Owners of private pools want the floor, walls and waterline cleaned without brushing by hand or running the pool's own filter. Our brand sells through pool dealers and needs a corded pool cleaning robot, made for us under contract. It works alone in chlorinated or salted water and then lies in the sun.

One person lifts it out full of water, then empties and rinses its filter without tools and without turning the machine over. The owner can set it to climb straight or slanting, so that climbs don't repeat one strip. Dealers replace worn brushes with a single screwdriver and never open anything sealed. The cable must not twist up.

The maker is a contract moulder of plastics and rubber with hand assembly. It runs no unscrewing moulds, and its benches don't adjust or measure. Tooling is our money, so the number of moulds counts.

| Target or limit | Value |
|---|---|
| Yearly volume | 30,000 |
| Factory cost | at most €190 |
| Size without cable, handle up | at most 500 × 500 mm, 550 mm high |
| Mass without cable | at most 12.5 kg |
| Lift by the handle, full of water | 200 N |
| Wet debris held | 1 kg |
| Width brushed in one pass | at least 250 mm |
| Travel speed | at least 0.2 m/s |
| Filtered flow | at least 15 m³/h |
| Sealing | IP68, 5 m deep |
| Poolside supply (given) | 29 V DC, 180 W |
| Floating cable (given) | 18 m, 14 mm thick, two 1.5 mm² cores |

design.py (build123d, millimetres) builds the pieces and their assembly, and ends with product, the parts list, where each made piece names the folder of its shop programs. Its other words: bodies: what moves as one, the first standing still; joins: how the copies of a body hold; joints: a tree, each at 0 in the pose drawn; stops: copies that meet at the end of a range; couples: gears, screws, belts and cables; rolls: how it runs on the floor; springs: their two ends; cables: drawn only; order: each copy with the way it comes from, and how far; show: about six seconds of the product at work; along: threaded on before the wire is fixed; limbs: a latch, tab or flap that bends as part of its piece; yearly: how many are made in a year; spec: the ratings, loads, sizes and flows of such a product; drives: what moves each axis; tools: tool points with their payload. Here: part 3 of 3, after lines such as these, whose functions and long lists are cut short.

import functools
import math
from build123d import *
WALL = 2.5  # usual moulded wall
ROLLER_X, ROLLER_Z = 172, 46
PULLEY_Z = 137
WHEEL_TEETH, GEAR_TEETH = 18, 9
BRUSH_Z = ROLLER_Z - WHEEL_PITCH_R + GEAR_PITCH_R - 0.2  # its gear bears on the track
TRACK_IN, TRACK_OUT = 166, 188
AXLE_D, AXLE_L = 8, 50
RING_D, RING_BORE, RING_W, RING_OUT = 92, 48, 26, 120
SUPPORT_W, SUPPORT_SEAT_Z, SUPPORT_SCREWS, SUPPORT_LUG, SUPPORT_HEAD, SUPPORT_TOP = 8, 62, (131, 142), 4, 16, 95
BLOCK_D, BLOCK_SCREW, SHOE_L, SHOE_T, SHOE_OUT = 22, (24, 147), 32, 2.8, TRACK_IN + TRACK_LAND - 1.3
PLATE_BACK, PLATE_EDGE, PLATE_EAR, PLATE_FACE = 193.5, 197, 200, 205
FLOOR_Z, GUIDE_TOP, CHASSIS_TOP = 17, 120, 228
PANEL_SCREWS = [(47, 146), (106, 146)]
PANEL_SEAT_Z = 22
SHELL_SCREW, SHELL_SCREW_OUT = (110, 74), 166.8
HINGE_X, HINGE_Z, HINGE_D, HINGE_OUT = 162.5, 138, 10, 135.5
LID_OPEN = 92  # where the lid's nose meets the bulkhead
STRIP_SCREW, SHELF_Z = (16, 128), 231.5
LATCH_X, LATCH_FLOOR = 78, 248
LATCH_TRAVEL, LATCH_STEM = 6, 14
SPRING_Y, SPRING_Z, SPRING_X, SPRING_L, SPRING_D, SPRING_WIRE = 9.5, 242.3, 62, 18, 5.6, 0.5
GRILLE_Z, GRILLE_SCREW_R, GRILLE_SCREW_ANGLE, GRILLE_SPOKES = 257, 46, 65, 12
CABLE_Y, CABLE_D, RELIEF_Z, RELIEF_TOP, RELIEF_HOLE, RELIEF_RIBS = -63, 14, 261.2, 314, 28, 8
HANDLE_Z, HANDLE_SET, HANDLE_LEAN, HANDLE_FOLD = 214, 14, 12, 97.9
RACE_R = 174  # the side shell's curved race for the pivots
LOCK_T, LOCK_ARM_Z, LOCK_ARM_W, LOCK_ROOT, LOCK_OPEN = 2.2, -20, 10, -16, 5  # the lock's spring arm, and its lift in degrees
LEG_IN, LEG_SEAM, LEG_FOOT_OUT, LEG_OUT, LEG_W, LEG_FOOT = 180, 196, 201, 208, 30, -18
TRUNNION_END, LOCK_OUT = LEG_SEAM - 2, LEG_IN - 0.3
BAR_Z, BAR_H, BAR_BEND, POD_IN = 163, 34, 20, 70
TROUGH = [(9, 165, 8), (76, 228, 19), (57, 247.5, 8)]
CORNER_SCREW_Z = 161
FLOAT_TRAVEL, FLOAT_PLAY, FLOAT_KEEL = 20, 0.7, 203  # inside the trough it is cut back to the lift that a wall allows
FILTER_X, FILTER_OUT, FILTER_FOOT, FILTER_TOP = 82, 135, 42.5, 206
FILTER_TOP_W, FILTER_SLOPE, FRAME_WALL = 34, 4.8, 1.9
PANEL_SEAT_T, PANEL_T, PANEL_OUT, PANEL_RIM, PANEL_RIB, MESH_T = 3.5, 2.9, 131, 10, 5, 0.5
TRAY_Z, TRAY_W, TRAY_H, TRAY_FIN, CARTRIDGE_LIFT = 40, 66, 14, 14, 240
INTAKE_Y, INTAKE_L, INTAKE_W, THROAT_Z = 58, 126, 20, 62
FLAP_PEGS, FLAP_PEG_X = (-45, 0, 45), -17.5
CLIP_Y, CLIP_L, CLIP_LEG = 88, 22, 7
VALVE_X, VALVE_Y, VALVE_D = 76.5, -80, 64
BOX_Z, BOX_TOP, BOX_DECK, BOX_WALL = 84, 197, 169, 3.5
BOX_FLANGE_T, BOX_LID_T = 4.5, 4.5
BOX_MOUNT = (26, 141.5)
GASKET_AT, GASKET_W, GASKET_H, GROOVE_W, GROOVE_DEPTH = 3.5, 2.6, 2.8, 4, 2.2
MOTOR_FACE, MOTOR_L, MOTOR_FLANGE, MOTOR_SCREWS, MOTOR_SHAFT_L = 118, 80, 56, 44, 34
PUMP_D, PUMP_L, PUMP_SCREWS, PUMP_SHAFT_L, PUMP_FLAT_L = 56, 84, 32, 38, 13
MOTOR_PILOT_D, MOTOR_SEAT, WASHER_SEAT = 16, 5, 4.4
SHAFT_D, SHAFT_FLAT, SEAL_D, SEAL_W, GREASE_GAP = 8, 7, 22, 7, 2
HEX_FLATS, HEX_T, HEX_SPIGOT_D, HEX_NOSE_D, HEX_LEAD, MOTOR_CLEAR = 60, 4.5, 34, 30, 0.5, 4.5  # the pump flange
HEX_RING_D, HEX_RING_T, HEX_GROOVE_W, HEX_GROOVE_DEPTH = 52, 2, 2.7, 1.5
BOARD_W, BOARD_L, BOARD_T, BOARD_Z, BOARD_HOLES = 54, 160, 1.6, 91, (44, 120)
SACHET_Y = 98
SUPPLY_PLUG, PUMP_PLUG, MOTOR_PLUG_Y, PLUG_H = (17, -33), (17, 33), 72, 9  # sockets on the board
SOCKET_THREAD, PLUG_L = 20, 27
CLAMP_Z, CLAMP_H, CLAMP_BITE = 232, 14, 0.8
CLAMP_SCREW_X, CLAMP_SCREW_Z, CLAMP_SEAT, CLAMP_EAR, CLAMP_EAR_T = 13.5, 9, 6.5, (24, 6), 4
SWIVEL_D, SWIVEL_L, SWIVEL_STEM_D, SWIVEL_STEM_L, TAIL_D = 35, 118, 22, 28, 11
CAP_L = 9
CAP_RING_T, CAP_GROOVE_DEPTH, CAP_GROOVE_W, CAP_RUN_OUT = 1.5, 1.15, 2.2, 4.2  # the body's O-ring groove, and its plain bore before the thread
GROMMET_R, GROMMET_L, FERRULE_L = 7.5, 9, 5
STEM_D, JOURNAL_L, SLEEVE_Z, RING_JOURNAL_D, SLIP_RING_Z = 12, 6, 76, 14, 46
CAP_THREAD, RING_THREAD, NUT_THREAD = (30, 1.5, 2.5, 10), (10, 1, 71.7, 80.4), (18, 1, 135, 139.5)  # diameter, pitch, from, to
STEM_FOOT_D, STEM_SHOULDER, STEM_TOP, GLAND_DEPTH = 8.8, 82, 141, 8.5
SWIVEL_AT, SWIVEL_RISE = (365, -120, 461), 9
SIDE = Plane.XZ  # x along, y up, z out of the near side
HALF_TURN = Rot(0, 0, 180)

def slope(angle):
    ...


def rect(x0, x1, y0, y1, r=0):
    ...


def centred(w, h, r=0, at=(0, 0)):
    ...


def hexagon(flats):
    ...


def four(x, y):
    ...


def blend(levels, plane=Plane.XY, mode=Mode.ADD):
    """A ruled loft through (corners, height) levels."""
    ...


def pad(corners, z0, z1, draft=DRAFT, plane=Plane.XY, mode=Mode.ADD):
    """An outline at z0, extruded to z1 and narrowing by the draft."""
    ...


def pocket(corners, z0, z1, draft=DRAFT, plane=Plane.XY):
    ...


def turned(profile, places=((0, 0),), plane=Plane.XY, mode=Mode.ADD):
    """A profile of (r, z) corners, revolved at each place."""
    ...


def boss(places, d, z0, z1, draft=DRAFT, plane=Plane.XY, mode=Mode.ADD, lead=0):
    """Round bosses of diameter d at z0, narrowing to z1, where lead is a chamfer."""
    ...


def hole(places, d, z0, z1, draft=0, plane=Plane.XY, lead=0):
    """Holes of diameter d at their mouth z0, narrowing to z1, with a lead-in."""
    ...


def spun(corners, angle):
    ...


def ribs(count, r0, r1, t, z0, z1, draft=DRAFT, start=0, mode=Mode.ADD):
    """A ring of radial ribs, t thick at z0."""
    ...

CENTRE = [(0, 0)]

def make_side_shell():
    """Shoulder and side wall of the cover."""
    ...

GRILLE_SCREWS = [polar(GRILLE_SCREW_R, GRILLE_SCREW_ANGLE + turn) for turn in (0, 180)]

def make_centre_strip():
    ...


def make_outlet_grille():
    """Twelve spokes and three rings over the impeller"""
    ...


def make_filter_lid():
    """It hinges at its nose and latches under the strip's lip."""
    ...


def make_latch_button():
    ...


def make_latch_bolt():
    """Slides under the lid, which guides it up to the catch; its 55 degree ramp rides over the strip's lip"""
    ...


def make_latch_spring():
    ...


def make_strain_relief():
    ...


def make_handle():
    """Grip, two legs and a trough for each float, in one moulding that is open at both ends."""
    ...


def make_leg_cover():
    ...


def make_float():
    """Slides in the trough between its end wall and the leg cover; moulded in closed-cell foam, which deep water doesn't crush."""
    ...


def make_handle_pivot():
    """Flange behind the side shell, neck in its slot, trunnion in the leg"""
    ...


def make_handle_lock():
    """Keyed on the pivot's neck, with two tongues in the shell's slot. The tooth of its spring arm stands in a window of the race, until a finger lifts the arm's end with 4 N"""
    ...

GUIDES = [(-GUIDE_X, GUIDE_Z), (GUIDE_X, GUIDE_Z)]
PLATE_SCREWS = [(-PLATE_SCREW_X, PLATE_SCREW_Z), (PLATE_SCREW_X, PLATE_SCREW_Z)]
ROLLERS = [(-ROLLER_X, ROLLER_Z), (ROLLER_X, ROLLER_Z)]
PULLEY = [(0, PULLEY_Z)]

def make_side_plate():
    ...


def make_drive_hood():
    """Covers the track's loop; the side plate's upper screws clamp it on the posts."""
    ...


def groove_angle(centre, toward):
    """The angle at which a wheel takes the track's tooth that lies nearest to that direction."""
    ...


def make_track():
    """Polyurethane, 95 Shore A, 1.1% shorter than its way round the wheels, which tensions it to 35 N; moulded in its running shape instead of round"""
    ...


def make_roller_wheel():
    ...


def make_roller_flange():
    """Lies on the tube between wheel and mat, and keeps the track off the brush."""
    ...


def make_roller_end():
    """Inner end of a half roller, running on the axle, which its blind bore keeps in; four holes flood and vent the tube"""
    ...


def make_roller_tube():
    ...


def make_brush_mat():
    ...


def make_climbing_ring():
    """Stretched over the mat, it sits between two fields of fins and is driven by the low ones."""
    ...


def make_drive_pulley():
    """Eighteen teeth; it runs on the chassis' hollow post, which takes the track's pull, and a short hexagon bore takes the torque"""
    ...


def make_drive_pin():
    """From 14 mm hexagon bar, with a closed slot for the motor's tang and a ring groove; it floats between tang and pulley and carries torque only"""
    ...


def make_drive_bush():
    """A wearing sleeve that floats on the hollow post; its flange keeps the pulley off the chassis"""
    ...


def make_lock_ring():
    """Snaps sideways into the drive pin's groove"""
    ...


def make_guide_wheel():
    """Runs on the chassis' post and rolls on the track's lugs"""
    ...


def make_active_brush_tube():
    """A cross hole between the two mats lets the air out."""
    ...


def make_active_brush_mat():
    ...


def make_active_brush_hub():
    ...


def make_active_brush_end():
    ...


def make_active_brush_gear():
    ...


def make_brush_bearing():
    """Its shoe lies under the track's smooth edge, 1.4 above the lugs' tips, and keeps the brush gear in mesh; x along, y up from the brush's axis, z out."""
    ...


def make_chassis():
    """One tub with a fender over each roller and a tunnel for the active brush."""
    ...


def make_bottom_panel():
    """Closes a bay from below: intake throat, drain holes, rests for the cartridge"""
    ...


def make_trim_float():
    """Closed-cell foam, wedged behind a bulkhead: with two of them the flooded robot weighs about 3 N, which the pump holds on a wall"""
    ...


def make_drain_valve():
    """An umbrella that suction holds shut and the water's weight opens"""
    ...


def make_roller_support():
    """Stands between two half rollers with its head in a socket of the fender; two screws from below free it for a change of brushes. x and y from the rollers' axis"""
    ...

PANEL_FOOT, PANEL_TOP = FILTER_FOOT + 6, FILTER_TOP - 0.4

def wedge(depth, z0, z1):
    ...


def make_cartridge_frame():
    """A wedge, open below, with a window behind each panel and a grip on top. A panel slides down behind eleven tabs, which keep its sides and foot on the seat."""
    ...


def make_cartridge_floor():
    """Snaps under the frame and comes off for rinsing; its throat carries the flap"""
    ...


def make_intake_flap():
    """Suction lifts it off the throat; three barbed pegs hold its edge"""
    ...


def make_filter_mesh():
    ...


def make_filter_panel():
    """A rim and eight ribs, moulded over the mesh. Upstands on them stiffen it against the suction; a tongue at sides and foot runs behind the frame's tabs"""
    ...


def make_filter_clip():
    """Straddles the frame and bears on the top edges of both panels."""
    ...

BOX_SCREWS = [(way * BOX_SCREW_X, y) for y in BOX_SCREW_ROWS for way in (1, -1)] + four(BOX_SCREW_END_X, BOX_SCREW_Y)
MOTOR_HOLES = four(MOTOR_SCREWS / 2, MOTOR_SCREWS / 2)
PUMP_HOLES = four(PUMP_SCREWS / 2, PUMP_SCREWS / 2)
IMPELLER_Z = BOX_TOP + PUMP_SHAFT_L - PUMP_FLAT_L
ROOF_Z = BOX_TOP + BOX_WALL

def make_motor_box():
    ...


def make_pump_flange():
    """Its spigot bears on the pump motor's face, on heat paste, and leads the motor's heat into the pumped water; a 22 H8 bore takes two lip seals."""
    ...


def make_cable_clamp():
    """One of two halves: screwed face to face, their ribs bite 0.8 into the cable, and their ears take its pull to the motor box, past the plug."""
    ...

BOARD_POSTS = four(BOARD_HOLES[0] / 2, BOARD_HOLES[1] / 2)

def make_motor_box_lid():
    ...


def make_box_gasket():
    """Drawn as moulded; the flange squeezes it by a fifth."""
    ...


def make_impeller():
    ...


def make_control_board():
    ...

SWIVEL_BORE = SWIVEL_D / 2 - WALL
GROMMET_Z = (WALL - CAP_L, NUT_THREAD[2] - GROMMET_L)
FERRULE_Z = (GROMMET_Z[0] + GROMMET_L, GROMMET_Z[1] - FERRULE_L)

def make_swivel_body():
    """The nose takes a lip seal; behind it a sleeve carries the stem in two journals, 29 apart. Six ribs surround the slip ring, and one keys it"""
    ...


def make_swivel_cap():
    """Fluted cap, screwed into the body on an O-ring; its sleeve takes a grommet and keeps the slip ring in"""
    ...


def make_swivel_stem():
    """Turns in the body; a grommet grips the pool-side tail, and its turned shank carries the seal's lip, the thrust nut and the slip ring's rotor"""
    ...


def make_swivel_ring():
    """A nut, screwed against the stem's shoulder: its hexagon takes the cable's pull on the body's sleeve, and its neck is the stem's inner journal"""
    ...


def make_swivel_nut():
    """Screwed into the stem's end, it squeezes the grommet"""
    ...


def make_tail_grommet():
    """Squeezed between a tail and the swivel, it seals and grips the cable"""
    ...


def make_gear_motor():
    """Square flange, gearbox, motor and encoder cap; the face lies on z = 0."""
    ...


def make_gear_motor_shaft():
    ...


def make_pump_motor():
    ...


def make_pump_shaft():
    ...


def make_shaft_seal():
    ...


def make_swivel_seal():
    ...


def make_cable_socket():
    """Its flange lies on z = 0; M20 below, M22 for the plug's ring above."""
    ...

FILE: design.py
def make_socket_nut():
    with BuildPart() as nut:
        pad(hexagon(26), 0, -5, 0)
        hole(CENTRE, SOCKET_THREAD, 0, -5)
    return nut.part


def make_cable_plug():
    """With its captive threaded ring; it passes the strain relief's hole."""
    with BuildPart() as plug:
        turned([(0, 3), (7.9, 3), (7.9, 15), (11, 15), (11, 5), (13, 5), (13, 21, 1.5), (10.5, 21), (9.5, PLUG_L), (CABLE_D / 2, PLUG_L), (CABLE_D / 2, PLUG_L - 8), (0, PLUG_L - 8)])
        ribs(12, 12.5, 13.5, 2.4, 6, 18, 0)
    return plug.part


def make_desiccant():
    with BuildPart() as sachet:
        pad(centred(42, 26, 3), 0, 14, 6)
    return sachet.part


def make_slip_ring_stator():
    with BuildPart() as stator:
        turned([(0, 0), (11, 0), (11, 12), (4.1, 12), (4.1, 3), (0, 3)])
        pocket(rect(9.2, 12, -1.2, 1.2), 0, 12, 0)  # for the body's key
    return stator.part


def make_slip_ring_rotor():
    with BuildPart() as rotor:
        turned([(0, 3.1), (4, 3.1), (4, 12.2), (9, 12.2), (9, 24), (STEM_FOOT_D / 2 - 0.03, 24), (STEM_FOOT_D / 2 - 0.03, 14), (0, 14)])
    return rotor.part


def pan_screw(d, length, head, high, point):
    """Cross-recessed pan head in A4 stainless; the head bears on z = 0."""
    with BuildPart() as screw:
        tip = [(0.1 * d, -length), (d / 2, 0.8 * d - length)] if point else [(0.39 * d, -length), (d / 2, 0.12 * d - length)]
        turned([(0, -length), *tip, (d / 2, 0), (head / 2, 0), (head / 2, high, 0.6 * high), (0, high)])
        for angle in (0, 90):
            blend([(spun(centred(0.55 * head, 0.13 * head), angle), high), (spun(centred(0.15 * head, 0.1 * head), angle), 0.3 * high)], mode=Mode.SUBTRACT)
    return screw.part


def make_long_screw():
    return pan_screw(4.2, 19, 8, 3.4, True)


def make_frame_screw():
    return pan_screw(4.2, 16, 8, 3.4, True)


def make_short_screw():
    return pan_screw(4.2, 13, 8, 3.4, True)


def make_box_screw():
    return pan_screw(3.5, 16, 6.6, 2.9, True)


def make_cover_screw():
    return pan_screw(3.5, 13, 6.6, 2.9, True)


def make_small_screw():
    return pan_screw(2.9, 9.5, 5.5, 2.4, True)


def make_motor_screw():
    return pan_screw(4, 12, 8, 3.1, False)


def make_pump_screw():
    return pan_screw(4, 16, 8, 3.1, False)


def o_ring(bore, cord):
    with BuildPart() as ring:
        Torus((bore + cord) / 2, cord / 2)
    return ring.part


def make_flange_o_ring():
    return o_ring(HEX_RING_D, HEX_RING_T)


def make_cap_o_ring():
    return o_ring(2 * SWIVEL_BORE, CAP_RING_T)


def flat_ring(bore, d, t):
    with BuildPart() as ring:
        boss(CENTRE, d, 0, t, 0)
        hole(CENTRE, bore, 0, t)
    return ring.part


def make_washer():
    return flat_ring(4.3, 9, 0.8)


def make_sealing_washer():
    return flat_ring(4.05, 9, 1)


def make_tail_ferrule():
    """Crimped on a tail behind its grommet, it takes the pull off the leads."""
    return flat_ring(TAIL_D, TAIL_D + 2, FERRULE_L)


def make_roller_axle():
    with BuildPart() as axle:
        turned([(0, 0), (AXLE_D / 2 - 0.8, 0), (AXLE_D / 2, 0.8), (AXLE_D / 2, AXLE_L - 0.8), (AXLE_D / 2 - 0.8, AXLE_L), (0, AXLE_L)])
    return axle.part


# ---------------------------------------------------------------- places


def facing(point, way):
    """The place of a screw or washer at that point, with its head toward that way."""
    return Location(Plane(origin=point, z_dir=way))


UP, DOWN = (0, 0, 1), (0, 0, -1)
BOTH = [Location(), HALF_TURN]  # near then far, or rear then front
SIDES = [turn * Location(SIDE) for turn in BOTH]
HALF_ROLLERS = [side * Pos(*at) * Rot(0, 0, groove_angle(at, 0 if at[0] > 0 else 180)) for side in SIDES for at in ROLLERS]
DRIVES = [side * Pos(0, PULLEY_Z) * Rot(0, 0, groove_angle(PULLEY[0], 90)) for side in SIDES]
MOTORS = [side * Pos(0, PULLEY_Z, MOTOR_FACE) for side in SIDES]
PUMP = Pos(0, 0, BOX_TOP)
BRUSH_HALVES = [SIDES[0] * Pos(0, BRUSH_Z) * Rot(0, 0, 180 / GEAR_TEETH - 90) * turn for turn in (Location(), Rot(180, 0, 0))]
SUPPORTS = [side * Pos(ROLLER_X, ROLLER_Z) for side in SIDES]
PIVOTS = [Pos(0, 0, HANDLE_Z) * Rot(0, 0, HANDLE_SET) * turn for turn in BOTH]
HANDLE = PIVOTS[0] * Rot(0, HANDLE_LEAN, 0)
LEGS = [HANDLE * turn for turn in BOTH]
LATCHES = [turn * Pos(LATCH_X, 0, LATCH_FLOOR) for turn in BOTH]
CARTRIDGES = [turn * Pos(FILTER_X, 0, 0) for turn in BOTH]
PANEL_SEAT = Plane(origin=(sum(x for x, _ in wedge(PANEL_SEAT_T, PANEL_FOOT, PANEL_TOP)[:2]) / 2, 0, (PANEL_FOOT + PANEL_TOP) / 2), x_dir=(0, 1, 0), z_dir=(1, 0, slope(FILTER_SLOPE)))
PANELS = [cartridge * turn * Location(PANEL_SEAT) for cartridge in CARTRIDGES for turn in BOTH]
CLIPS = [cartridge * Pos(0, y, FILTER_TOP) for cartridge in CARTRIDGES for y in (-CLIP_Y, CLIP_Y)]
CLAMPS = [Pos(0, CABLE_Y, CLAMP_Z) * turn for turn in BOTH]
SWIVEL = Pos(*SWIVEL_AT) * Rot(0, 90 - SWIVEL_RISE, 0)
MOTOR_WASHERS = [motor * Pos(x, y, WASHER_SEAT) for motor in MOTORS for x, y in MOTOR_HOLES]
PUMP_WASHERS = [PUMP * Pos(x, y, BOX_WALL + HEX_T) for x, y in PUMP_HOLES]

if __name__ == "__main__":
    shell, lid, button, bolt, spring = make_side_shell(), make_filter_lid(), make_latch_button(), make_latch_bolt(), make_latch_spring()
    leg_cover, float_, pivot, lock, clamp, pump_screw = make_leg_cover(), make_float(), make_handle_pivot(), make_handle_lock(), make_cable_clamp(), make_pump_screw()
    plate, hood, track, guide_wheel = make_side_plate(), make_drive_hood(), make_track(), make_guide_wheel()

    pulley, drive_pin, bush, lock_ring = make_drive_pulley(), make_drive_pin(), make_drive_bush(), make_lock_ring()
    wheel, flange, tube, end, mat, ring = make_roller_wheel(), make_roller_flange(), make_roller_tube(), make_roller_end(), make_brush_mat(), make_climbing_ring()
    support, axle, active_mat, bearing, bottom, valve = make_roller_support(), make_roller_axle(), make_active_brush_mat(), make_brush_bearing(), make_bottom_panel(), make_drain_valve()
    frame, floor, flap, panel, mesh, clip = make_cartridge_frame(), make_cartridge_floor(), make_intake_flap(), make_filter_panel(), make_filter_mesh(), make_filter_clip()
    gear_motor, gear_shaft, seal, sealing_washer, washer = make_gear_motor(), make_gear_motor_shaft(), make_shaft_seal(), make_sealing_washer(), make_washer()
    long_screw, frame_screw, short_screw, box_screw, cover_screw = make_long_screw(), make_frame_screw(), make_short_screw(), make_box_screw(), make_cover_screw()
    small_screw, motor_screw, trim_float, grommet, ferrule = make_small_screw(), make_motor_screw(), make_trim_float(), make_tail_grommet(), make_tail_ferrule()
    assembly = Compound(children=[
        Location() * make_chassis(),  # Chassis-1
        *[turn * trim_float for turn in BOTH],  # Trim float
        *[turn * bottom for turn in BOTH],  # Bottom panel
        *[turn * Pos(VALVE_X, VALVE_Y, FLOOR_Z + 0.5) * valve for turn in BOTH],  # Drain valve
        *[turn * facing((x, way * y, PANEL_SEAT_Z - WALL), DOWN) * short_screw for turn in BOTH for x, y in PANEL_SCREWS for way in (1, -1)],  # Short screw
        Location() * make_motor_box(),  # Motor box-1
        Location() * make_motor_box_lid(),  # Motor box lid-1
        Pos(0, 0, BOX_Z - GROOVE_DEPTH) * make_box_gasket(),  # Box gasket-1
        *[facing((x, y, BOX_Z - BOX_LID_T), DOWN) * box_screw for x, y in BOX_SCREWS],  # Box screw
        *[Pos(x, y, BOX_Z + BOX_FLANGE_T) * frame_screw for x, y in four(*BOX_MOUNT)],  # Frame screw
        *[motor * gear_motor for motor in MOTORS],  # Gear motor
        *[drive * Pos(0, 0, MOTOR_FACE) * gear_shaft for drive in DRIVES],  # Gear motor shaft
        PUMP * make_pump_motor(),  # Pump motor-1
        PUMP * make_pump_shaft(),  # Pump shaft-1
        PUMP * Rot(0, 0, 90) * make_pump_flange(),  # Pump flange-1
        Pos(0, 0, ROOF_Z - HEX_GROOVE_DEPTH / 2) * make_flange_o_ring(),  # Flange O-ring-1
        *[motor * Pos(0, 0, MOTOR_SEAT + k * (SEAL_W + GREASE_GAP)) * seal for motor in [*MOTORS, PUMP] for k in (0, 1)],  # Shaft seal
        *[place * sealing_washer for place in MOTOR_WASHERS + PUMP_WASHERS],  # Sealing washer
        *[place * Pos(0, 0, 1) * motor_screw for place in MOTOR_WASHERS],  # Motor screw
        *[place * Pos(0, 0, 1) * pump_screw for place in PUMP_WASHERS],  # Pump screw
        Pos(0, 0, IMPELLER_Z) * make_impeller(),  # Impeller-1
        Pos(0, 0, IMPELLER_Z + PUMP_FLAT_L + WALL) * motor_screw,  # Motor screw-9
        Pos(0, 0, BOARD_Z) * make_control_board(),  # Control board-1
        *[Pos(x, y, BOARD_Z + BOARD_T) * small_screw for x, y in BOARD_POSTS],  # Small screw
        Pos(0, SACHET_Y, BOX_Z) * make_desiccant(),  # Desiccant-1
        Pos(0, CABLE_Y, ROOF_Z) * make_cable_socket(),  # Cable socket-1
        Pos(0, CABLE_Y, BOX_TOP) * make_socket_nut(),  # Socket nut-1
        Pos(0, CABLE_Y, ROOF_Z) * make_cable_plug(),  # Cable plug-1
        *[place * clamp for place in CLAMPS],  # Cable clamp
        *[place * facing((CLAMP_SCREW_X, CLAMP_SEAT, CLAMP_SCREW_Z), (0, 1, 0)) * box_screw for place in CLAMPS],  # Box screw
        *[side * Pos(0, PULLEY_Z) * bush for side in SIDES],  # Drive bush
        *[drive * drive_pin for drive in DRIVES],  # Drive pin
        *[drive * pulley for drive in DRIVES],  # Drive pulley
        *[drive * lock_ring for drive in DRIVES],  # Lock ring
        *[side * Pos(*at) * guide_wheel for side in SIDES for at in GUIDES],  # Guide wheel
        *[side * track for side in SIDES],  # Track
        *[side * hood for side in SIDES],  # Drive hood
        *[side * plate for side in SIDES],  # Side plate
        *[side * Pos(*at, PLATE_BACK + 2) * long_screw for side in SIDES for at in GUIDES],  # Long screw
        *[side * Pos(*at, PLATE_EDGE + WALL) * frame_screw for side in SIDES for at in PLATE_SCREWS],  # Frame screw
        *[place * support for place in SUPPORTS],  # Roller support
        *[place * Pos(0, 0, -AXLE_L / 2) * axle for place in SUPPORTS],  # Roller axle
        *[turn * facing((x, 0, SUPPORT_SEAT_Z - SUPPORT_LUG), DOWN) * frame_screw for turn in BOTH for x in SUPPORT_SCREWS],  # Frame screw
        *[roller * wheel for roller in HALF_ROLLERS],  # Roller wheel
        *[roller * flange for roller in HALF_ROLLERS],  # Roller flange
        *[roller * tube for roller in HALF_ROLLERS],  # Roller tube
        *[roller * end for roller in HALF_ROLLERS],  # Roller end
        *[roller * mat for roller in HALF_ROLLERS],  # Brush mat
        *[roller * ring for roller in HALF_ROLLERS],  # Climbing ring
        BRUSH_HALVES[0] * make_active_brush_tube(),  # Active brush tube-1
        BRUSH_HALVES[0] * make_active_brush_hub(),  # Active brush hub-1
        BRUSH_HALVES[1] * make_active_brush_end(),  # Active brush end-1
        BRUSH_HALVES[0] * make_active_brush_gear(),  # Active brush gear-1
        BRUSH_HALVES[0] * Pos(0, 0, TRACK_OUT) * frame_screw,  # Frame screw
        *[half * active_mat for half in BRUSH_HALVES],  # Active brush mat
        *[side * Pos(0, BRUSH_Z) * bearing for side in SIDES],  # Brush bearing
        *[facing((x, y, BRUSH_Z - 1.5), DOWN) * frame_screw for x, y in four(*BLOCK_SCREW)],  # Frame screw
        *[turn * shell for turn in BOTH],  # Side shell
        *[side * Pos(way * SHELL_SCREW[0], SHELL_SCREW[1], SHELL_SCREW_OUT) * short_screw for side in SIDES for way in (-1, 1)],  # Short screw
        Location() * make_centre_strip(),  # Centre strip-1
        *[facing((x, y, SHELF_Z - 2.8), DOWN) * cover_screw for x, y in four(*STRIP_SCREW)],  # Cover screw
        Pos(0, 0, GRILLE_Z) * make_outlet_grille(),  # Outlet grille-1
        *[Pos(x, y, GRILLE_Z + 2) * cover_screw for x, y in GRILLE_SCREWS],  # Cover screw
        *[place * Pos(*CLAMP_EAR, CLAMP_EAR_T) * cover_screw for place in CLAMPS],  # Cover screw
        Pos(0, CABLE_Y, RELIEF_Z) * make_strain_relief(),  # Strain relief-1
        *[turn * lid for turn in BOTH],  # Filter lid
        *[latch * button for latch in LATCHES],  # Latch button
        *[latch * Pos(0, 0, -WALL - 0.2) * bolt for latch in LATCHES],  # Latch bolt
        *[latch * facing((0, 0, -2 * WALL - 0.2), DOWN) * small_screw for latch in LATCHES],  # Small screw
        *[turn * facing((SPRING_X, SPRING_Y, SPRING_Z), (1, 0, 0)) * spring for turn in BOTH],  # Latch spring
        *[cartridge * frame for cartridge in CARTRIDGES],  # Cartridge frame
        *[cartridge * floor for cartridge in CARTRIDGES],  # Cartridge floor
        *[cartridge * Pos(0, INTAKE_Y, THROAT_Z) * flap for cartridge in CARTRIDGES],  # Intake flap
        *[place * panel for place in PANELS],  # Filter panel
        *[place * mesh for place in PANELS],  # Filter mesh
        *[place * clip for place in CLIPS],  # Filter clip
        *[place * Pos(0, 0, 2.2) * small_screw for place in CLIPS],  # Small screw
        HANDLE * make_handle(),  # Handle-1
        *[leg * leg_cover for leg in LEGS],  # Leg cover
        *[leg * facing((0, -LEG_SEAM - WALL, CORNER_SCREW_Z), (0, -1, 0)) * frame_screw for leg in LEGS],  # Frame screw
        *[leg * float_ for leg in LEGS],  # Float
        *[place * pivot for place in PIVOTS],  # Handle pivot
        *[place * lock for place in PIVOTS],  # Handle lock
        *[place * facing((0, -TRUNNION_END, 0), (0, -1, 0)) * washer for place in PIVOTS],  # Washer
        *[place * facing((0, -TRUNNION_END - 0.8, 0), (0, -1, 0)) * frame_screw for place in PIVOTS],  # Frame screw
        SWIVEL * make_swivel_body(),  # Swivel body-1
        SWIVEL * make_swivel_cap(),  # Swivel cap-1
        SWIVEL * make_swivel_stem(),  # Swivel stem-1
        SWIVEL * make_swivel_ring(),  # Swivel ring-1
        SWIVEL * make_swivel_nut(),  # Swivel nut-1
        SWIVEL * Pos(0, 0, CAP_GROOVE_W / 2) * make_cap_o_ring(),  # Cap O-ring-1
        *[SWIVEL * Pos(0, 0, z) * grommet for z in GROMMET_Z],  # Tail grommet
        *[SWIVEL * Pos(0, 0, z) * ferrule for z in FERRULE_Z],  # Tail ferrule
        SWIVEL * Pos(0, 0, SWIVEL_L - SEAL_W) * make_swivel_seal(),  # Swivel seal-1
        SWIVEL * Pos(0, 0, SLIP_RING_Z) * make_slip_ring_stator(),  # Slip ring stator-1
        SWIVEL * Pos(0, 0, SLIP_RING_Z) * make_slip_ring_rotor(),  # Slip ring rotor-1
    ])


def copies(name, *numbers):
    return [f"{name}-{n}" for n in numbers]


def first(name, count):
    return copies(name, *range(1, count + 1))


def made(name, material, finish, **more):
    return {name: {"folder": name.lower().replace(" ", "_"), "material": material, "finish": finish, **more}}


def bought(name, sold_as, finish, **more):
    return {name: {"bought": sold_as, "finish": finish, **more}}


def tapped(d, pitch, places, z0, z1):
    return [{"male": False, "d": d, "pitch": pitch, "from": [x, y, z0], "to": [x, y, z1]} for x, y in places]


def thread(male, d, pitch, z0, z1):
    return {"male": male, "d": d, "pitch": pitch, "from": [0, 0, z0], "to": [0, 0, z1]}


def put(names, way=UP, travel=40, **more):
    return {"put": [names] if isinstance(names, str) else names, "from": list(way), "travel": travel, **more}


def point(place, *at):
    return list((place * Pos(*at)).position)


def direction(place, *way):
    return list((place * Pos(*way)).position - place.position)


PALE_BLUE, BLUE, DEEP_BLUE, GREY, WHITE = "#8fc0e0 plastic", "#1f6fd6 plastic", "#0a52b8 plastic", "#a59c9e plastic", "white plastic"
ACETAL, EPDM, STAINLESS = "acetal (POM)", "rubber EPDM", "stainless steel"
GEAR_MOTOR = "gear motor 24 V 30 W, 60:1, 60 rpm, 3 N m, with Hall encoder"
PUMP_MOTOR = "pump motor 24 V 75 W, 2900 rpm, 0.25 N m, with thermal cut-out"
SOCKET = "panel socket IP68, 2 poles, 15 A, M20, with O-ring"
SLIP_RING = "capsule slip ring, 2 poles, 10 A"
NEAR, FAR = (0, -1, 0), (0, 1, 0)
OUTWARD = (NEAR, FAR)
HAND, END = ("left", "right"), ("rear", "front")
ROLLER_NAMES = ("left front roller", "left rear roller", "right rear roller", "right front roller")
GUIDE_NAMES = ("left front guide", "left rear guide", "right rear guide", "right front guide")
HALF_ROLLER = ("Roller wheel", "Roller flange", "Roller tube", "Roller end", "Brush mat", "Climbing ring")
HANDLE_AXIS = direction(HANDLE, 0, 1, 0)
SWIVEL_AXIS = direction(SWIVEL, 0, 0, 1)

PIECES = {
    **made("Chassis", "ABS", GREY),
    **made("Trim float", "foam", "white foam"),  # expanded PP, 60 g a litre
    **made("Bottom panel", "ABS", "#d9d6cf plastic"),
    **made("Drain valve", EPDM, "black rubber"),
    **made("Side shell", "ASA", BLUE),
    **made("Centre strip", "ASA", "#8e93a8 plastic"),
    **made("Outlet grille", "ASA", "#8e93a8 plastic"),
    **made("Strain relief", EPDM, "black rubber"),
    **made("Filter lid", "ASA", DEEP_BLUE),
    **made("Latch button", ACETAL, WHITE),
    **made("Latch bolt", ACETAL, WHITE),
    **made("Latch spring", "stainless steel 304", STAINLESS),
    **made("Handle", "ASA", PALE_BLUE),
    **made("Leg cover", "ASA", PALE_BLUE),
    **made("Float", "foam", "#3585e0 plastic"),  # expanded PP with a moulded skin, 60 g a litre
    **made("Handle pivot", ACETAL, GREY),
    **made("Handle lock", ACETAL, GREY),
    **made("Side plate", "ASA", PALE_BLUE),
    **made("Drive hood", "ASA", GREY),
    **made("Track", "TPU", "#cfc6c6 rubber"),
    **made("Drive pulley", ACETAL, WHITE),
    **made("Drive pin", "stainless steel 316", STAINLESS),
    **made("Drive bush", ACETAL, WHITE),
    **made("Lock ring", ACETAL, WHITE),
    **made("Guide wheel", ACETAL, WHITE),
    **made("Roller wheel", ACETAL, WHITE),
    **made("Roller flange", ACETAL, WHITE),
    **made("Roller tube", "PVC", GREY),
    **made("Roller end", ACETAL, WHITE),
    **made("Brush mat", "TPE", "#cbbcc0 rubber"),
    **made("Climbing ring", "foam", "white foam"),  # PVA sponge, which soaks full
    **made("Roller support", "PP-GF30", GREY),
    **made("Active brush tube", "PVC", GREY),
    **made("Active brush mat", "TPE", "#cbbcc0 rubber"),
    **made("Active brush hub", ACETAL, WHITE),
    **made("Active brush end", ACETAL, WHITE),
    **made("Active brush gear", ACETAL, WHITE),
    **made("Brush bearing", "PP-GF30", WHITE),
    **made("Cartridge frame", "PP", WHITE),
    **made("Cartridge floor", "PP", WHITE),
    **made("Intake flap", EPDM, "black rubber"),
    **made("Filter panel", "PP-GF30", "#39506e plastic"),
    **made("Filter mesh", "fabric", "#d5e2ea fabric"),
    **made("Filter clip", "PP", WHITE),
    **made("Motor box", "PBT-GF30", "black plastic"),
    **made("Motor box lid", "PBT-GF30", "black plastic"),
    **made("Box gasket", EPDM, "black rubber"),
    **made("Pump flange", "aluminium 6061-T6", "#3a3c3e anodised aluminium"),
    **made("Cable clamp", "PP-GF30", "black plastic"),
    **made("Impeller", "PP-GF30", "#e8dc8a plastic"),
    **made("Control board", "FR4", "green"),
    **made("Swivel body", ACETAL, WHITE, threads=[thread(False, *CAP_THREAD[:2], CAP_RUN_OUT, CAP_THREAD[3])]),
    **made("Swivel cap", ACETAL, WHITE, threads=[thread(True, *CAP_THREAD)]),
    **made("Swivel stem", ACETAL, WHITE, threads=[thread(True, *RING_THREAD), thread(False, *NUT_THREAD)]),
    **made("Swivel ring", ACETAL, WHITE, threads=[thread(False, *RING_THREAD)]),
    **made("Swivel nut", ACETAL, WHITE, threads=[thread(True, *NUT_THREAD)]),
    **made("Tail grommet", EPDM, "#2a2224 rubber"),
    **bought("Gear motor", GEAR_MOTOR, "grey zinc steel", material="steel", grams=880, threads=tapped(4, 0.7, MOTOR_HOLES, 0, -8)),
    **bought("Gear motor shaft", GEAR_MOTOR, STAINLESS, material="stainless steel 316", grams=21),
    **bought("Pump motor", PUMP_MOTOR, "blackened steel", material="steel", grams=1000, threads=tapped(4, 0.7, PUMP_HOLES, 0, -9)),
    **bought("Pump shaft", PUMP_MOTOR, STAINLESS, material="stainless steel 316", grams=26, threads=tapped(4, 0.7, CENTRE, PUMP_SHAFT_L, PUMP_SHAFT_L - 12)),
    **bought("Shaft seal", "rotary shaft seal 8 x 22 x 7, pressure type with short stiff lip, nbr, for water at 1 bar and 3000 rpm, stainless spring, greased", "black rubber", material="rubber", grams=5.5),
    **bought("Swivel seal", "rotary shaft seal 12 x 22 x 7, pressure type with short stiff lip, nbr, for water at 1 bar, stainless spring, greased", "black rubber", material="rubber", grams=4.4),
    **bought("Sealing washer", "bonded sealing washer M4, stainless and nitrile", STAINLESS, material="stainless steel 316", grams=0.3),
    **bought("Cable socket", SOCKET, "black plastic", material="PA6", grams=16, threads=[thread(True, SOCKET_THREAD, 1.5, 0, -13), thread(True, 22, 1.5, 3, 15)]),
    **bought("Socket nut", "panel nut M20 x 1.5, nylon", "black plastic", material="PA6", grams=2, threads=tapped(SOCKET_THREAD, 1.5, CENTRE, 0, -5)),
    **bought("Cable plug", "cable plug IP68, 2 poles, 15 A, with threaded ring", WHITE, material="PA6", grams=24, threads=tapped(22, 1.5, CENTRE, 5, 15)),
    **bought("Desiccant", "silica gel sachet 10 g", "#c9a878 paper", material="card", grams=10),  # silica gel in paper
    **bought("Slip ring stator", SLIP_RING, "black plastic", material="PA6", grams=9),
    **bought("Slip ring rotor", SLIP_RING, "black plastic", material="PA6", grams=5),
    **bought("Tail ferrule", "crimp ferrule 11 x 13 x 5, stainless", STAINLESS, material="stainless steel 316", grams=1.5),
    **bought("Flange O-ring", f"ORING {HEX_RING_D}x{HEX_RING_T}", "black rubber", material=EPDM),
    **bought("Cap O-ring", f"ORING {2 * SWIVEL_BORE:.0f}x{CAP_RING_T}", "black rubber", material=EPDM),
    **bought("Roller axle", f"ISO2338 {AXLE_D}x{AXLE_L}", STAINLESS, material="stainless steel 316"),
    **{name: {"bought": size, "finish": STAINLESS, "material": "stainless steel 316"} for name, size in (
        ("Long screw", "TAPPING 4.2x19"), ("Frame screw", "TAPPING 4.2x16"), ("Short screw", "TAPPING 4.2x13"), ("Box screw", "TAPPING 3.5x16"), ("Cover screw", "TAPPING 3.5x13"),
        ("Small screw", "TAPPING 2.9x9.5"), ("Motor screw", "ISO7045 M4x12"), ("Pump screw", "ISO7045 M4x16"), ("Washer", "ISO7089 M4"))},  # the M4 screws come with a locking patch
}

BODIES = {
    "frame": ["Chassis-1"],
    **{f"{hand} drive": [f"{name}-{n}" for name in ("Drive pulley", "Drive pin", "Lock ring", "Gear motor shaft")] for n, hand in enumerate(HAND, 1)},
    **{name: [f"Guide wheel-{n}"] for n, name in enumerate(GUIDE_NAMES, 1)},
    **{name: [f"{piece}-{n}" for piece in HALF_ROLLER] for n, name in enumerate(ROLLER_NAMES, 1)},
    "active brush": ["Active brush tube-1", "Active brush hub-1", "Active brush end-1", "Active brush gear-1", "Frame screw-13", *first("Active brush mat", 2)],
    "impeller": ["Impeller-1", "Pump shaft-1", "Motor screw-9"],
    "pivots": [*first("Handle pivot", 2), *first("Handle lock", 2), *first("Washer", 2), *copies("Frame screw", 20, 21)],
    "handle": ["Handle-1", *first("Leg cover", 2), *copies("Frame screw", 18, 19)],
    **{f"{hand} float": [f"Float-{n}"] for n, hand in enumerate(HAND, 1)},
    **{f"{end} lid": [f"Filter lid-{n}", f"Latch spring-{n}"] for n, end in enumerate(END, 1)},
    **{f"{end} latch": [f"Latch button-{n}", f"Latch bolt-{n}", f"Small screw-{n + 4}"] for n, end in enumerate(END, 1)},
    **{f"{end} cartridge": [f"Cartridge frame-{n}", f"Cartridge floor-{n}", f"Intake flap-{n}", *[f"{name}-{2 * n - k}" for name in ("Filter panel", "Filter mesh", "Filter clip") for k in (1, 0)], *copies("Small screw", 2 * n + 5, 2 * n + 6)] for n, end in enumerate(END, 1)},
    "swivel body": ["Swivel body-1", "Swivel cap-1", "Cap O-ring-1", "Swivel seal-1", "Slip ring stator-1", "Tail grommet-1", "Tail ferrule-1"],
    "swivel stem": ["Swivel stem-1", "Swivel ring-1", "Swivel nut-1", "Slip ring rotor-1", "Tail grommet-2", "Tail ferrule-2"],
}

JOINS = [
    *[[f"Shaft seal-{n}", "Motor box-1" if n <= 4 else "Pump flange-1", "press"] for n in range(1, 7)],
    ["Desiccant-1", "Motor box lid-1", "rests"],
    ["Strain relief-1", "Centre strip-1", "snap"],
    *[[f"{a}-{n}", f"{b}-{n}", how] for n in (1, 2) for a, b, how in (
        ("Drain valve", "Bottom panel", "snap"), ("Lock ring", "Drive pin", "snap"), ("Roller axle", "Roller support", "press"),
        ("Cartridge floor", "Cartridge frame", "snap"), ("Intake flap", "Cartridge floor", "snap"))],
    *[[name, "Chassis-1", "press"] for name in first("Trim float", 2)],
    *[[f"{a}-{n}", f"{b}-{n}", how] for n in (1, 2, 3, 4) for a, b, how in (
        ("Roller wheel", "Roller tube", "press"), ("Roller end", "Roller tube", "press"), ("Filter panel", "Filter mesh", "overmould"),
        ("Brush mat", "Roller tube", "press"), ("Climbing ring", "Brush mat", "press"))],  # all mats and rings are stretched on
    *[[name, "Active brush tube-1", "press"] for name in ("Active brush hub-1", "Active brush end-1", *first("Active brush mat", 2))],
    ["Swivel seal-1", "Swivel body-1", "press"], ["Slip ring rotor-1", "Swivel stem-1", "press"],
    ["Tail grommet-1", "Swivel cap-1", "press"], ["Tail grommet-2", "Swivel stem-1", "press"],
]


def hinge(name, at, axis=FAR, on="frame", moves=None, **more):
    return {"name": name, "type": "hinge", "on": on, "moves": moves or name, "at": list(at), "axis": list(axis), **more}


TRACK_MIDDLE = (TRACK_IN + TRACK_OUT) / 2
UNLOCKED, LOCKED = ({f"{hand} lock": lift for hand in HAND} for lift in (LOCK_OPEN, 0))
JOINTS = [
    *[hinge(f"{hand} drive", point(drive, 0, 0, TRACK_MIDDLE)) for hand, drive in zip(HAND, DRIVES)],
    *[hinge(name, point(side, *at, TRACK_MIDDLE)) for name, (side, at) in zip(GUIDE_NAMES, [(side, at) for side in SIDES for at in GUIDES])],
    *[hinge(name, point(roller, 0, 0, RING_OUT)) for name, roller in zip(ROLLER_NAMES, HALF_ROLLERS)],
    hinge("active brush", (0, 0, BRUSH_Z)),
    hinge("impeller", (0, 0, IMPELLER_Z), UP),
    hinge("handle setting", (0, 0, HANDLE_Z), UP, moves="pivots", range=[-2 * HANDLE_SET, 0], after=UNLOCKED, holds_by=["Handle lock-1", "Side shell-1"]),
    # The handle swings freely: under water its floats hold it up as drawn, on land it falls to its stop.
    # At a diagonal setting a leg meets the side shell at about 78 degrees; the range is that of the middle setting
    hinge("handle fold", (0, 0, HANDLE_Z), HANDLE_AXIS, "pivots", "handle", range=[-HANDLE_FOLD - HANDLE_LEAN, HANDLE_FOLD - HANDLE_LEAN], after={"handle setting": -HANDLE_SET}, holds_by="posed"),
    *[{"name": f"{hand} float", "type": "slide", "on": "handle", "moves": f"{hand} float", "at": point(leg, 0, -(POD_IN + LEG_SEAM) / 2, TROUGH[1][1]), "axis": direction(leg, *FAR), "range": [0, FLOAT_TRAVEL],
       "holds_by": [f"Float-{n}", "Handle-1"]} for n, (hand, leg) in enumerate(zip(HAND, LEGS), 1)],
    *[joint for n, (end, turn) in enumerate(zip(END, BOTH), 1) for joint in (
        hinge(f"{end} lid", point(turn, HINGE_X, 0, HINGE_Z), direction(turn, *FAR), range=[0, LID_OPEN], after={f"{end} latch": LATCH_TRAVEL}, holds_by="hand"),
        {"name": f"{end} latch", "type": "slide", "on": f"{end} lid", "moves": f"{end} latch", "at": point(turn, LATCH_X, 0, LATCH_FLOOR), "axis": direction(turn, 1, 0, 0), "range": [0, LATCH_TRAVEL]},
        {"name": f"{end} cartridge", "type": "slide", "on": "frame", "moves": f"{end} cartridge", "at": point(turn, FILTER_X, 0, TRAY_Z + TRAY_H / 2), "axis": list(UP), "range": [0, CARTRIDGE_LIFT], "comes_out": True, "holds_by": "hand",
         "after": {f"{end} latch": LATCH_TRAVEL, f"{end} lid": LID_OPEN, "handle setting": -HANDLE_SET, "handle fold": (-60 if end == "rear" else 36)}})],
    {"name": "tail", "type": "ball", "on": "frame", "moves": "swivel body", "at": point(SWIVEL, 0, 0, -CAP_L), "axis": SWIVEL_AXIS, "range": [-20, 20], "slack": True},  # no socket: the swivel hangs on the flexible cable
    hinge("swivel", SWIVEL_AT, SWIVEL_AXIS, "swivel body", "swivel stem"),
]

STOPS = [
    {"joint": "handle setting", "at": at, "between": ["Handle lock-1", "Side shell-1"]} for at in (0, -2 * HANDLE_SET)
] + [
    {"joint": "handle fold", "at": way * HANDLE_FOLD - HANDLE_LEAN, "between": ["Handle-1", f"Filter lid-{n}"]} for n, way in ((1, 1), (2, -1))
] + [
    {"joint": f"{hand} float", "at": at, "between": [f"Float-{n}", other]} for n, hand in enumerate(HAND, 1) for at, other in ((0, f"Leg cover-{n}"), (FLOAT_TRAVEL, "Handle-1"))
] + [stop for n, end in enumerate(END, 1) for stop in (
    {"joint": f"{end} lid", "at": 0, "between": [f"Filter lid-{n}", "Centre strip-1"]},
    {"joint": f"{end} lid", "at": LID_OPEN, "between": [f"Filter lid-{n}", "Chassis-1"]},
    *[{"joint": f"{end} latch", "at": at, "between": [f"Latch button-{n}", f"Filter lid-{n}"]} for at in (0, LATCH_TRAVEL)],
    {"joint": f"{end} cartridge", "at": 0, "between": [f"Cartridge floor-{n}", f"Bottom panel-{n}"]})]

COUPLES = [
    *[{"follows": name, "drive": f"{HAND[k // 2]} drive", "between": [f"Roller wheel-{k + 1}", f"Drive pulley-{k // 2 + 1}"], "belt": f"Track-{k // 2 + 1}"} for k, name in enumerate(ROLLER_NAMES)],
    *[{"follows": name, "drive": f"{HAND[k // 2]} drive", "between": [f"Guide wheel-{k + 1}", f"Drive pulley-{k // 2 + 1}"], "belt": f"Track-{k // 2 + 1}", "crossed": True} for k, name in enumerate(GUIDE_NAMES)],
    {"follows": "active brush", "drive": "left drive", "between": ["Active brush gear-1", "Drive pulley-1"], "belt": "Track-1"},
]


def group(name, *steps):
    return {"group": name, "steps": list(steps)}


def scaled(way, by):
    return [by * v for v in way]


def half_roller(n):
    out = OUTWARD[(n - 1) // 2]
    return group(f"half roller {n}", put(f"Roller tube-{n}"), put(f"Roller end-{n}", scaled(out, -1)), put(f"Brush mat-{n}", out, 170), put(f"Climbing ring-{n}", out, 70), put(f"Roller flange-{n}", out), put(f"Roller wheel-{n}", out))


def cartridge(n):
    pair = (2 * n - 1, 2 * n)
    return [
        *[group(f"panel {k}", put(f"Filter mesh-{k}"), put(f"Filter panel-{k}", direction(PANELS[k - 1], *UP), 10)) for k in pair],
        group(f"floor {n}", put(f"Cartridge floor-{n}"), put(f"Intake flap-{n}")),
        group(f"cartridge {n}", put(f"Cartridge frame-{n}"), put(f"@floor {n}", DOWN, 50), *[put(f"@panel {k}", direction(PANELS[k - 1], 0, 1, 0), 170) for k in pair], put(copies("Filter clip", *pair)), put(copies("Small screw", 2 * n + 5, 2 * n + 6))),
    ]


HANDLE_OUT = [direction(leg, *NEAR) for leg in LEGS]
ORDER = [
    group("box lid", put("Motor box lid-1"), put("Box gasket-1"), put("Control board-1"), put(first("Small screw", 4)), put("Desiccant-1")),
    group("pump flange", put("Pump flange-1"), put("Shaft seal-5"), put("Shaft seal-6")),
    group("motor unit",
          put("Motor box-1"),
          *[put(f"Shaft seal-{n}", OUTWARD[(n - 1) // 2]) for n in range(1, 5)],
          put("Flange O-ring-1"), put("@pump flange"),
          put("Cable socket-1"), put("Socket nut-1", DOWN, 125),
          *[step for n, out in enumerate(OUTWARD, 1) for step in (
              {"put": [f"Gear motor-{n}", f"Gear motor shaft-{n}"], "path": [scaled(out, -40), scaled(DOWN, 100)]},
              put(copies("Sealing washer", *range(4 * n - 3, 4 * n + 1)), out), put(copies("Motor screw", *range(4 * n - 3, 4 * n + 1)), out))],
          put(["Pump motor-1", "Pump shaft-1"], DOWN, 160), put(copies("Sealing washer", 9, 10, 11, 12)), put(first("Pump screw", 4)),
          put("@box lid", DOWN),  # the leads are plugged in first, with the lid lying beside the box
          put(first("Box screw", len(BOX_SCREWS)), DOWN), put("Impeller-1"), put("Motor screw-9")),
    *[group(f"bottom {n}", put(f"Bottom panel-{n}"), put(f"Drain valve-{n}", DOWN)) for n in (1, 2)],
    *[half_roller(n) for n in (1, 2, 3, 4)],
    *[group(f"roller line {n}", put(f"Roller support-{n}"), put(f"Roller axle-{n}", NEAR), put(f"@half roller {near}", NEAR), put(f"@half roller {far}", FAR)) for n, near, far in ((1, 2, 3), (2, 1, 4))],
    group("active brush", put("Active brush tube-1"), put("Active brush mat-1", NEAR, 150), put("Active brush mat-2", FAR, 150), put("Active brush hub-1", NEAR), put("Active brush end-1", FAR),
          put("Brush bearing-1", NEAR, 60), put("Brush bearing-2", FAR), put("Active brush gear-1", NEAR), put("Frame screw-13", NEAR)),
    *cartridge(1), *cartridge(2),
    *[group(f"lid {n}", put(f"Filter lid-{n}"), put(f"Latch button-{n}"), put(f"Latch spring-{n}", DOWN), put(f"Latch bolt-{n}", DOWN), put(f"Small screw-{n + 4}", DOWN)) for n in (1, 2)],
    group("handle", put("Handle-1"), *[step for n, out in enumerate(HANDLE_OUT, 1) for step in (put(f"Float-{n}", out, 140), put(f"Leg cover-{n}", out), put(f"Frame screw-{n + 17}", out))]),
    group("cover",
          put("Centre strip-1"), put("Outlet grille-1"), put(copies("Cover screw", 5, 6)),
          put("Side shell-1", NEAR, 60), put(copies("Cover screw", 3, 4), DOWN), put(["@lid 1", "@lid 2"], FAR, 310), put("Side shell-2", FAR, 60), put(copies("Cover screw", 1, 2), DOWN),
          *[put(f"Handle lock-{n}", out, 20) for n, out in enumerate(HANDLE_OUT, 1)],
          put("@handle", UP, 80),
          *[step for n, out in enumerate(HANDLE_OUT, 1) for step in (
              {"put": [f"Handle pivot-{n}"], "path": [scaled(out, -34), scaled(DOWN, 180)]}, put(f"Washer-{n}", out), put(f"Frame screw-{n + 19}", out))]),
    group("swivel cap", put("Swivel cap-1"), put("Cap O-ring-1", SWIVEL_AXIS, 60), put("Tail grommet-1", SWIVEL_AXIS, 90), put("Tail ferrule-1", SWIVEL_AXIS, 90)),
    group("swivel", put("Swivel body-1"), put("Swivel seal-1", SWIVEL_AXIS), put("Swivel stem-1", SWIVEL_AXIS, 70), put("Swivel ring-1", scaled(SWIVEL_AXIS, -1), 120),
          put(["Slip ring stator-1", "Slip ring rotor-1"], scaled(SWIVEL_AXIS, -1), 110), put("Tail ferrule-2", SWIVEL_AXIS), put("Tail grommet-2", SWIVEL_AXIS), put("Swivel nut-1", SWIVEL_AXIS),
          put("@swivel cap", scaled(SWIVEL_AXIS, -1), 90)),
    put("Chassis-1"), put(first("Trim float", 2), UP, 150),
    put(["@bottom 1", "@bottom 2"], DOWN), put(first("Short screw", 8), DOWN),
    put("@motor unit", UP, 170), put(first("Frame screw", 4), UP, 160),
    put("@active brush", DOWN, 60), put(copies("Frame screw", 14, 15, 16, 17), DOWN),
    put(["@roller line 1", "@roller line 2"], DOWN, 100), put(copies("Frame screw", 9, 10, 11, 12), DOWN, 70),
    *[step for n, out in enumerate(OUTWARD, 1) for step in (
        put(f"Drive bush-{n}", out, 50), put(f"Drive pin-{n}", out, 60), put(f"Drive pulley-{n}", out),
        {"put": [f"Lock ring-{n}"], "path": [direction(DRIVES[n - 1], -16, 0, 0), scaled(out, 30)]}, put(copies("Guide wheel", 2 * n - 1, 2 * n), out, 50))],
    put(["@cartridge 1", "@cartridge 2"], UP, 200),
    # The cable comes finished, with the strain relief threaded on. Its plug goes through the strip's hole, and the cover waits further up the cable.
    group("cable clamp", put("Cable clamp-1"), put("Cable clamp-2", NEAR), put("Box screw-17", FAR), put("Box screw-18", NEAR)),
    put("Cable plug-1"), put("@cable clamp"), put(copies("Cover screw", 7, 8)),
    put("@cover", UP, 190), put("Strain relief-1"),

    *[step for n, out in enumerate(OUTWARD, 1) for step in (
        put(copies("Short screw", 2 * n + 7, 2 * n + 8), out, 50),
        {"put": [f"Track-{n}"], "in_place": "wound"},  # an endless band, stretched over the wheels' flanges
        put(f"Drive hood-{n}", out, 50), put(f"Side plate-{n}", out), put(copies("Long screw", 2 * n - 1, 2 * n) + copies("Frame screw", 2 * n + 3, 2 * n + 4), out))],
    put("@swivel"),
]


def lead(d, finish, *through, body="frame"):
    return {"d": d, "finish": finish, "through": [[body, list(at), list(way)] for at, way in through]}


PLUG_Z = BOARD_Z + BOARD_T + PLUG_H
LEAD_Y, LEAD_Z = MOTOR_FACE - MOTOR_L + 5, PULLEY_Z - 24
LOOP_Z, SUPPLY_LOOP_Z = 106, 174  # each lead lies in a loop, so that it is plugged with the box's lid 100 away
POLES = ((-1, "red plastic"), (1, "black plastic"))
SLEEVE_D, SLEEVE = 16, [((232, -105, 411), (0.88, -0.15, 0.45)), ((286, -115, 440), (0.9, -0.12, 0.42)), ((334, -119, 455), (0.97, -0.05, 0.22))]  # over the splice to the swivel's tail
# Rails
#   29 V, 6.2 A: poolside 180 W supply, whose button and timer cut it; by two 1.5 mm2 cores, the swivel's slip ring (10 A) and the plug (15 A) to J1 and fuse F1 (8 A).
#     At work it gives about 115 W: 80 W to the pump, 13 W to each gear motor, 7 W to the cable. The peaks are starting torques, at a low duty;
#     U2 reads the supply's level and shortens the pulses before 6 A are drawn. C1 and C16, hybrid polymer for 2 A each, share the pump's 1.6 A of ripple.
#   5 V, 30 mA: step-down converter U1 from 29 V, for the Hall encoders.  3.3 V, 15 mA: U5 from 5 V, for controller U2 and gyroscope U6.
# Loads
#   left and right gear motor, 24 V by pulses, 1.3 A, limited to 2.9 A: bridges U3 and U4, pins 1 and 2 of J2 and J3, 0.33 mm2 leads (AWG 22).
#   left and right encoder: 5 V, ground and two channels on pins 3 to 6 of J2 and J3, four-core leads to the inputs of U2.
#   pump motor, 24 V by pulses, 3.3 A, rated 4.2 A: switch Q1 with shunt R1 (out-of-water and overload cut-off), J4, 1 mm2 leads.  There are no brakes.
# The floating cable is 18 m long; it is drawn only as far as the swivel
CABLES = [
    lead(CABLE_D, "#1478dc plastic", ((0, CABLE_Y, ROOF_Z + PLUG_L - 8), UP), ((0, CABLE_Y, RELIEF_TOP - 6), UP), ((52, CABLE_Y, 347), (1, 0, 0.1)), ((108, -75, 355), (1, -0.2, 0.15)), ((166, -90, 377), (0.92, -0.2, 0.36)), SLEEVE[0]),
    lead(SLEEVE_D, "#2a2224 rubber", *SLEEVE),
    {"d": TAIL_D, "finish": "#2a2224 rubber", "through": [["frame", *SLEEVE[-1]], *[["swivel body", point(SWIVEL, 0, 0, z), SWIVEL_AXIS] for z in (-12, SLIP_RING_Z)]]},
    lead(TAIL_D, "#2a2224 rubber", (point(SWIVEL, 0, 0, FERRULE_Z[1] + 2), SWIVEL_AXIS), (point(SWIVEL, 0, 0, SWIVEL_L + SWIVEL_STEM_L + 45), SWIVEL_AXIS), body="swivel stem"),
    *[lead(2.4, finish, ((2 * k, CABLE_Y, ROOF_Z - 13), DOWN), *[((x, CABLE_Y + y, SUPPLY_LOOP_Z + 1.3 * k), (*way, 0)) for x, y, way in ((-10, 11, (-0.8, 0.6)), (-25, 1, (0, -1)), (0, -15, (1, 0)), (22, 5, (0, 1)))],
           *[((SUPPLY_PLUG[0] + 2 * k, SUPPLY_PLUG[1], z), DOWN) for z in (155, PLUG_Z)]) for k, finish in POLES],
    *[lead(2, finish, ((19 * k, 0, BOX_TOP - PUMP_L), DOWN), *[((x, y, LOOP_Z + 1.1 * k), (*way, 0)) for x, y, way in ((22, 10, (0.4, 0.9)) if k > 0 else (-8, 6, (0.9, 0.4)), (26, 30, (0, 1)), (26, 60, (0, 1)), (18, 68, (-1, 0)), (10, 60, (0, -1)))],
           ((PUMP_PLUG[0] + 2 * k, PUMP_PLUG[1] + 7, LOOP_Z + 2), NEAR), ((PUMP_PLUG[0] + 2 * k, PUMP_PLUG[1], PLUG_Z), DOWN)) for k, finish in POLES],
    *[lead(d, finish, *[(point(turn, *at), direction(turn, *way)) for at, way in (
        ((-x, -LEAD_Y, LEAD_Z), DOWN), ((5 - x, -LEAD_Y - 8, LOOP_Z), (0.6, -0.8, 0)), ((20 - x, -90, LOOP_Z), NEAR), ((10, x - 100, LOOP_Z), (-1, 0, 0)), ((x, -90, LOOP_Z), FAR),
        ((x, -MOTOR_PLUG_Y - 6, LOOP_Z + 1.5), FAR), ((x, -MOTOR_PLUG_Y, PLUG_Z), DOWN))])
      for turn in BOTH for x, d, finish in ((-6.25, 1.5, "red plastic"), (-3.75, 1.5, "black plastic"), (2.5, 1.8, WHITE))],
]

product = {
    "name": "Pool cleaning robot",
    "yearly": 30000,
    "pieces": PIECES,
    "bodies": BODIES,
    "joins": JOINS,
    "joints": JOINTS,
    "stops": STOPS,
    "couples": COUPLES,
    "limbs": [
        *[{"name": f"{end} flap", "of": f"Intake flap-{n}", "box": [[FLAP_PEG_X + 5, -70, -0.1], [20, 70, 2]], "at": point(place, FLAP_PEG_X + 5, INTAKE_Y, THROAT_Z + 0.75), "axis": direction(place, *NEAR), "range": [0, 60]} for n, (end, place) in enumerate(zip(END, CARTRIDGES), 1)],
        *[{"name": f"{hand} lock", "of": f"Handle lock-{n}", "box": [[LOCK_ROOT + 1, -185, LOCK_ARM_Z - 6], [26, -168, LOCK_ARM_Z + 6]], "at": point(place, LOCK_ROOT + 1, -RACE_R - 0.5, LOCK_ARM_Z), "axis": list(DOWN), "range": [0, LOCK_OPEN]} for n, (hand, place) in enumerate(zip(HAND, PIVOTS), 1)],
    ],
    "springs": [{"copy": f"Latch spring-{n}", "from": [f"{end} latch", point(turn, SPRING_X, SPRING_Y, SPRING_Z)], "to": [f"{end} lid", point(turn, SPRING_X + SPRING_L, SPRING_Y, SPRING_Z)]} for n, (end, turn) in enumerate(zip(END, BOTH), 1)],
    "rolls": {"along": [1, 0, 0], "wheels": [[name, f"Climbing ring-{n}"] for n, name in enumerate(ROLLER_NAMES, 1)], "driven_by": "left front roller"},  # each side has its own motor, and they steer by their difference
    "drives": [
        *[{"joint": f"{hand} drive", "by": [f"Gear motor-{n}", f"Gear motor shaft-{n}"], "rated": 3, "peak": 6, "speed": 312, "brake": False} for n, hand in enumerate(HAND, 1)],
        {"joint": "impeller", "by": ["Pump motor-1", "Pump shaft-1"], "rated": 0.25, "peak": 0.5, "speed": 17400, "brake": False},
    ],
    "tools": [{"on": f"Cartridge floor-{n}", "at": point(turn, FILTER_X, 0, THROAT_Z), "payload_kg": 0.5} for n, turn in enumerate(BOTH, 1)],  # wet debris
    "cables": CABLES,
    "order": ORDER,
    "show": [
        {"move": {"left drive": -360, "right drive": -360, "impeller": 2160}, "seconds": 1.6, "steady": True},
        {"move": {"left drive": 0, "right drive": 0, "impeller": 4320, "swivel": 180}, "seconds": 1.4, "steady": True},
        {"move": UNLOCKED, "seconds": 0.2},
        {"move": {"handle setting": -HANDLE_SET}, "seconds": 0.4},
        {"move": {**LOCKED, "handle fold": -45}, "seconds": 0.5},
        {"move": {"handle fold": 0, "front latch": LATCH_TRAVEL}, "seconds": 0.5},
        {"move": {"front lid": LID_OPEN}, "seconds": 0.8},
        {"move": {"front cartridge": CARTRIDGE_LIFT}, "seconds": 1},
    ],
    "spec": {"grams": 11000, "volts": 29, "watts": 180, "ip": 68, "loads": [{"on": "Handle-1", "newtons": 200, "way": list(UP), "at": point(HANDLE, 0, 0, BAR_Z)}]},  # lifted out full of water
}
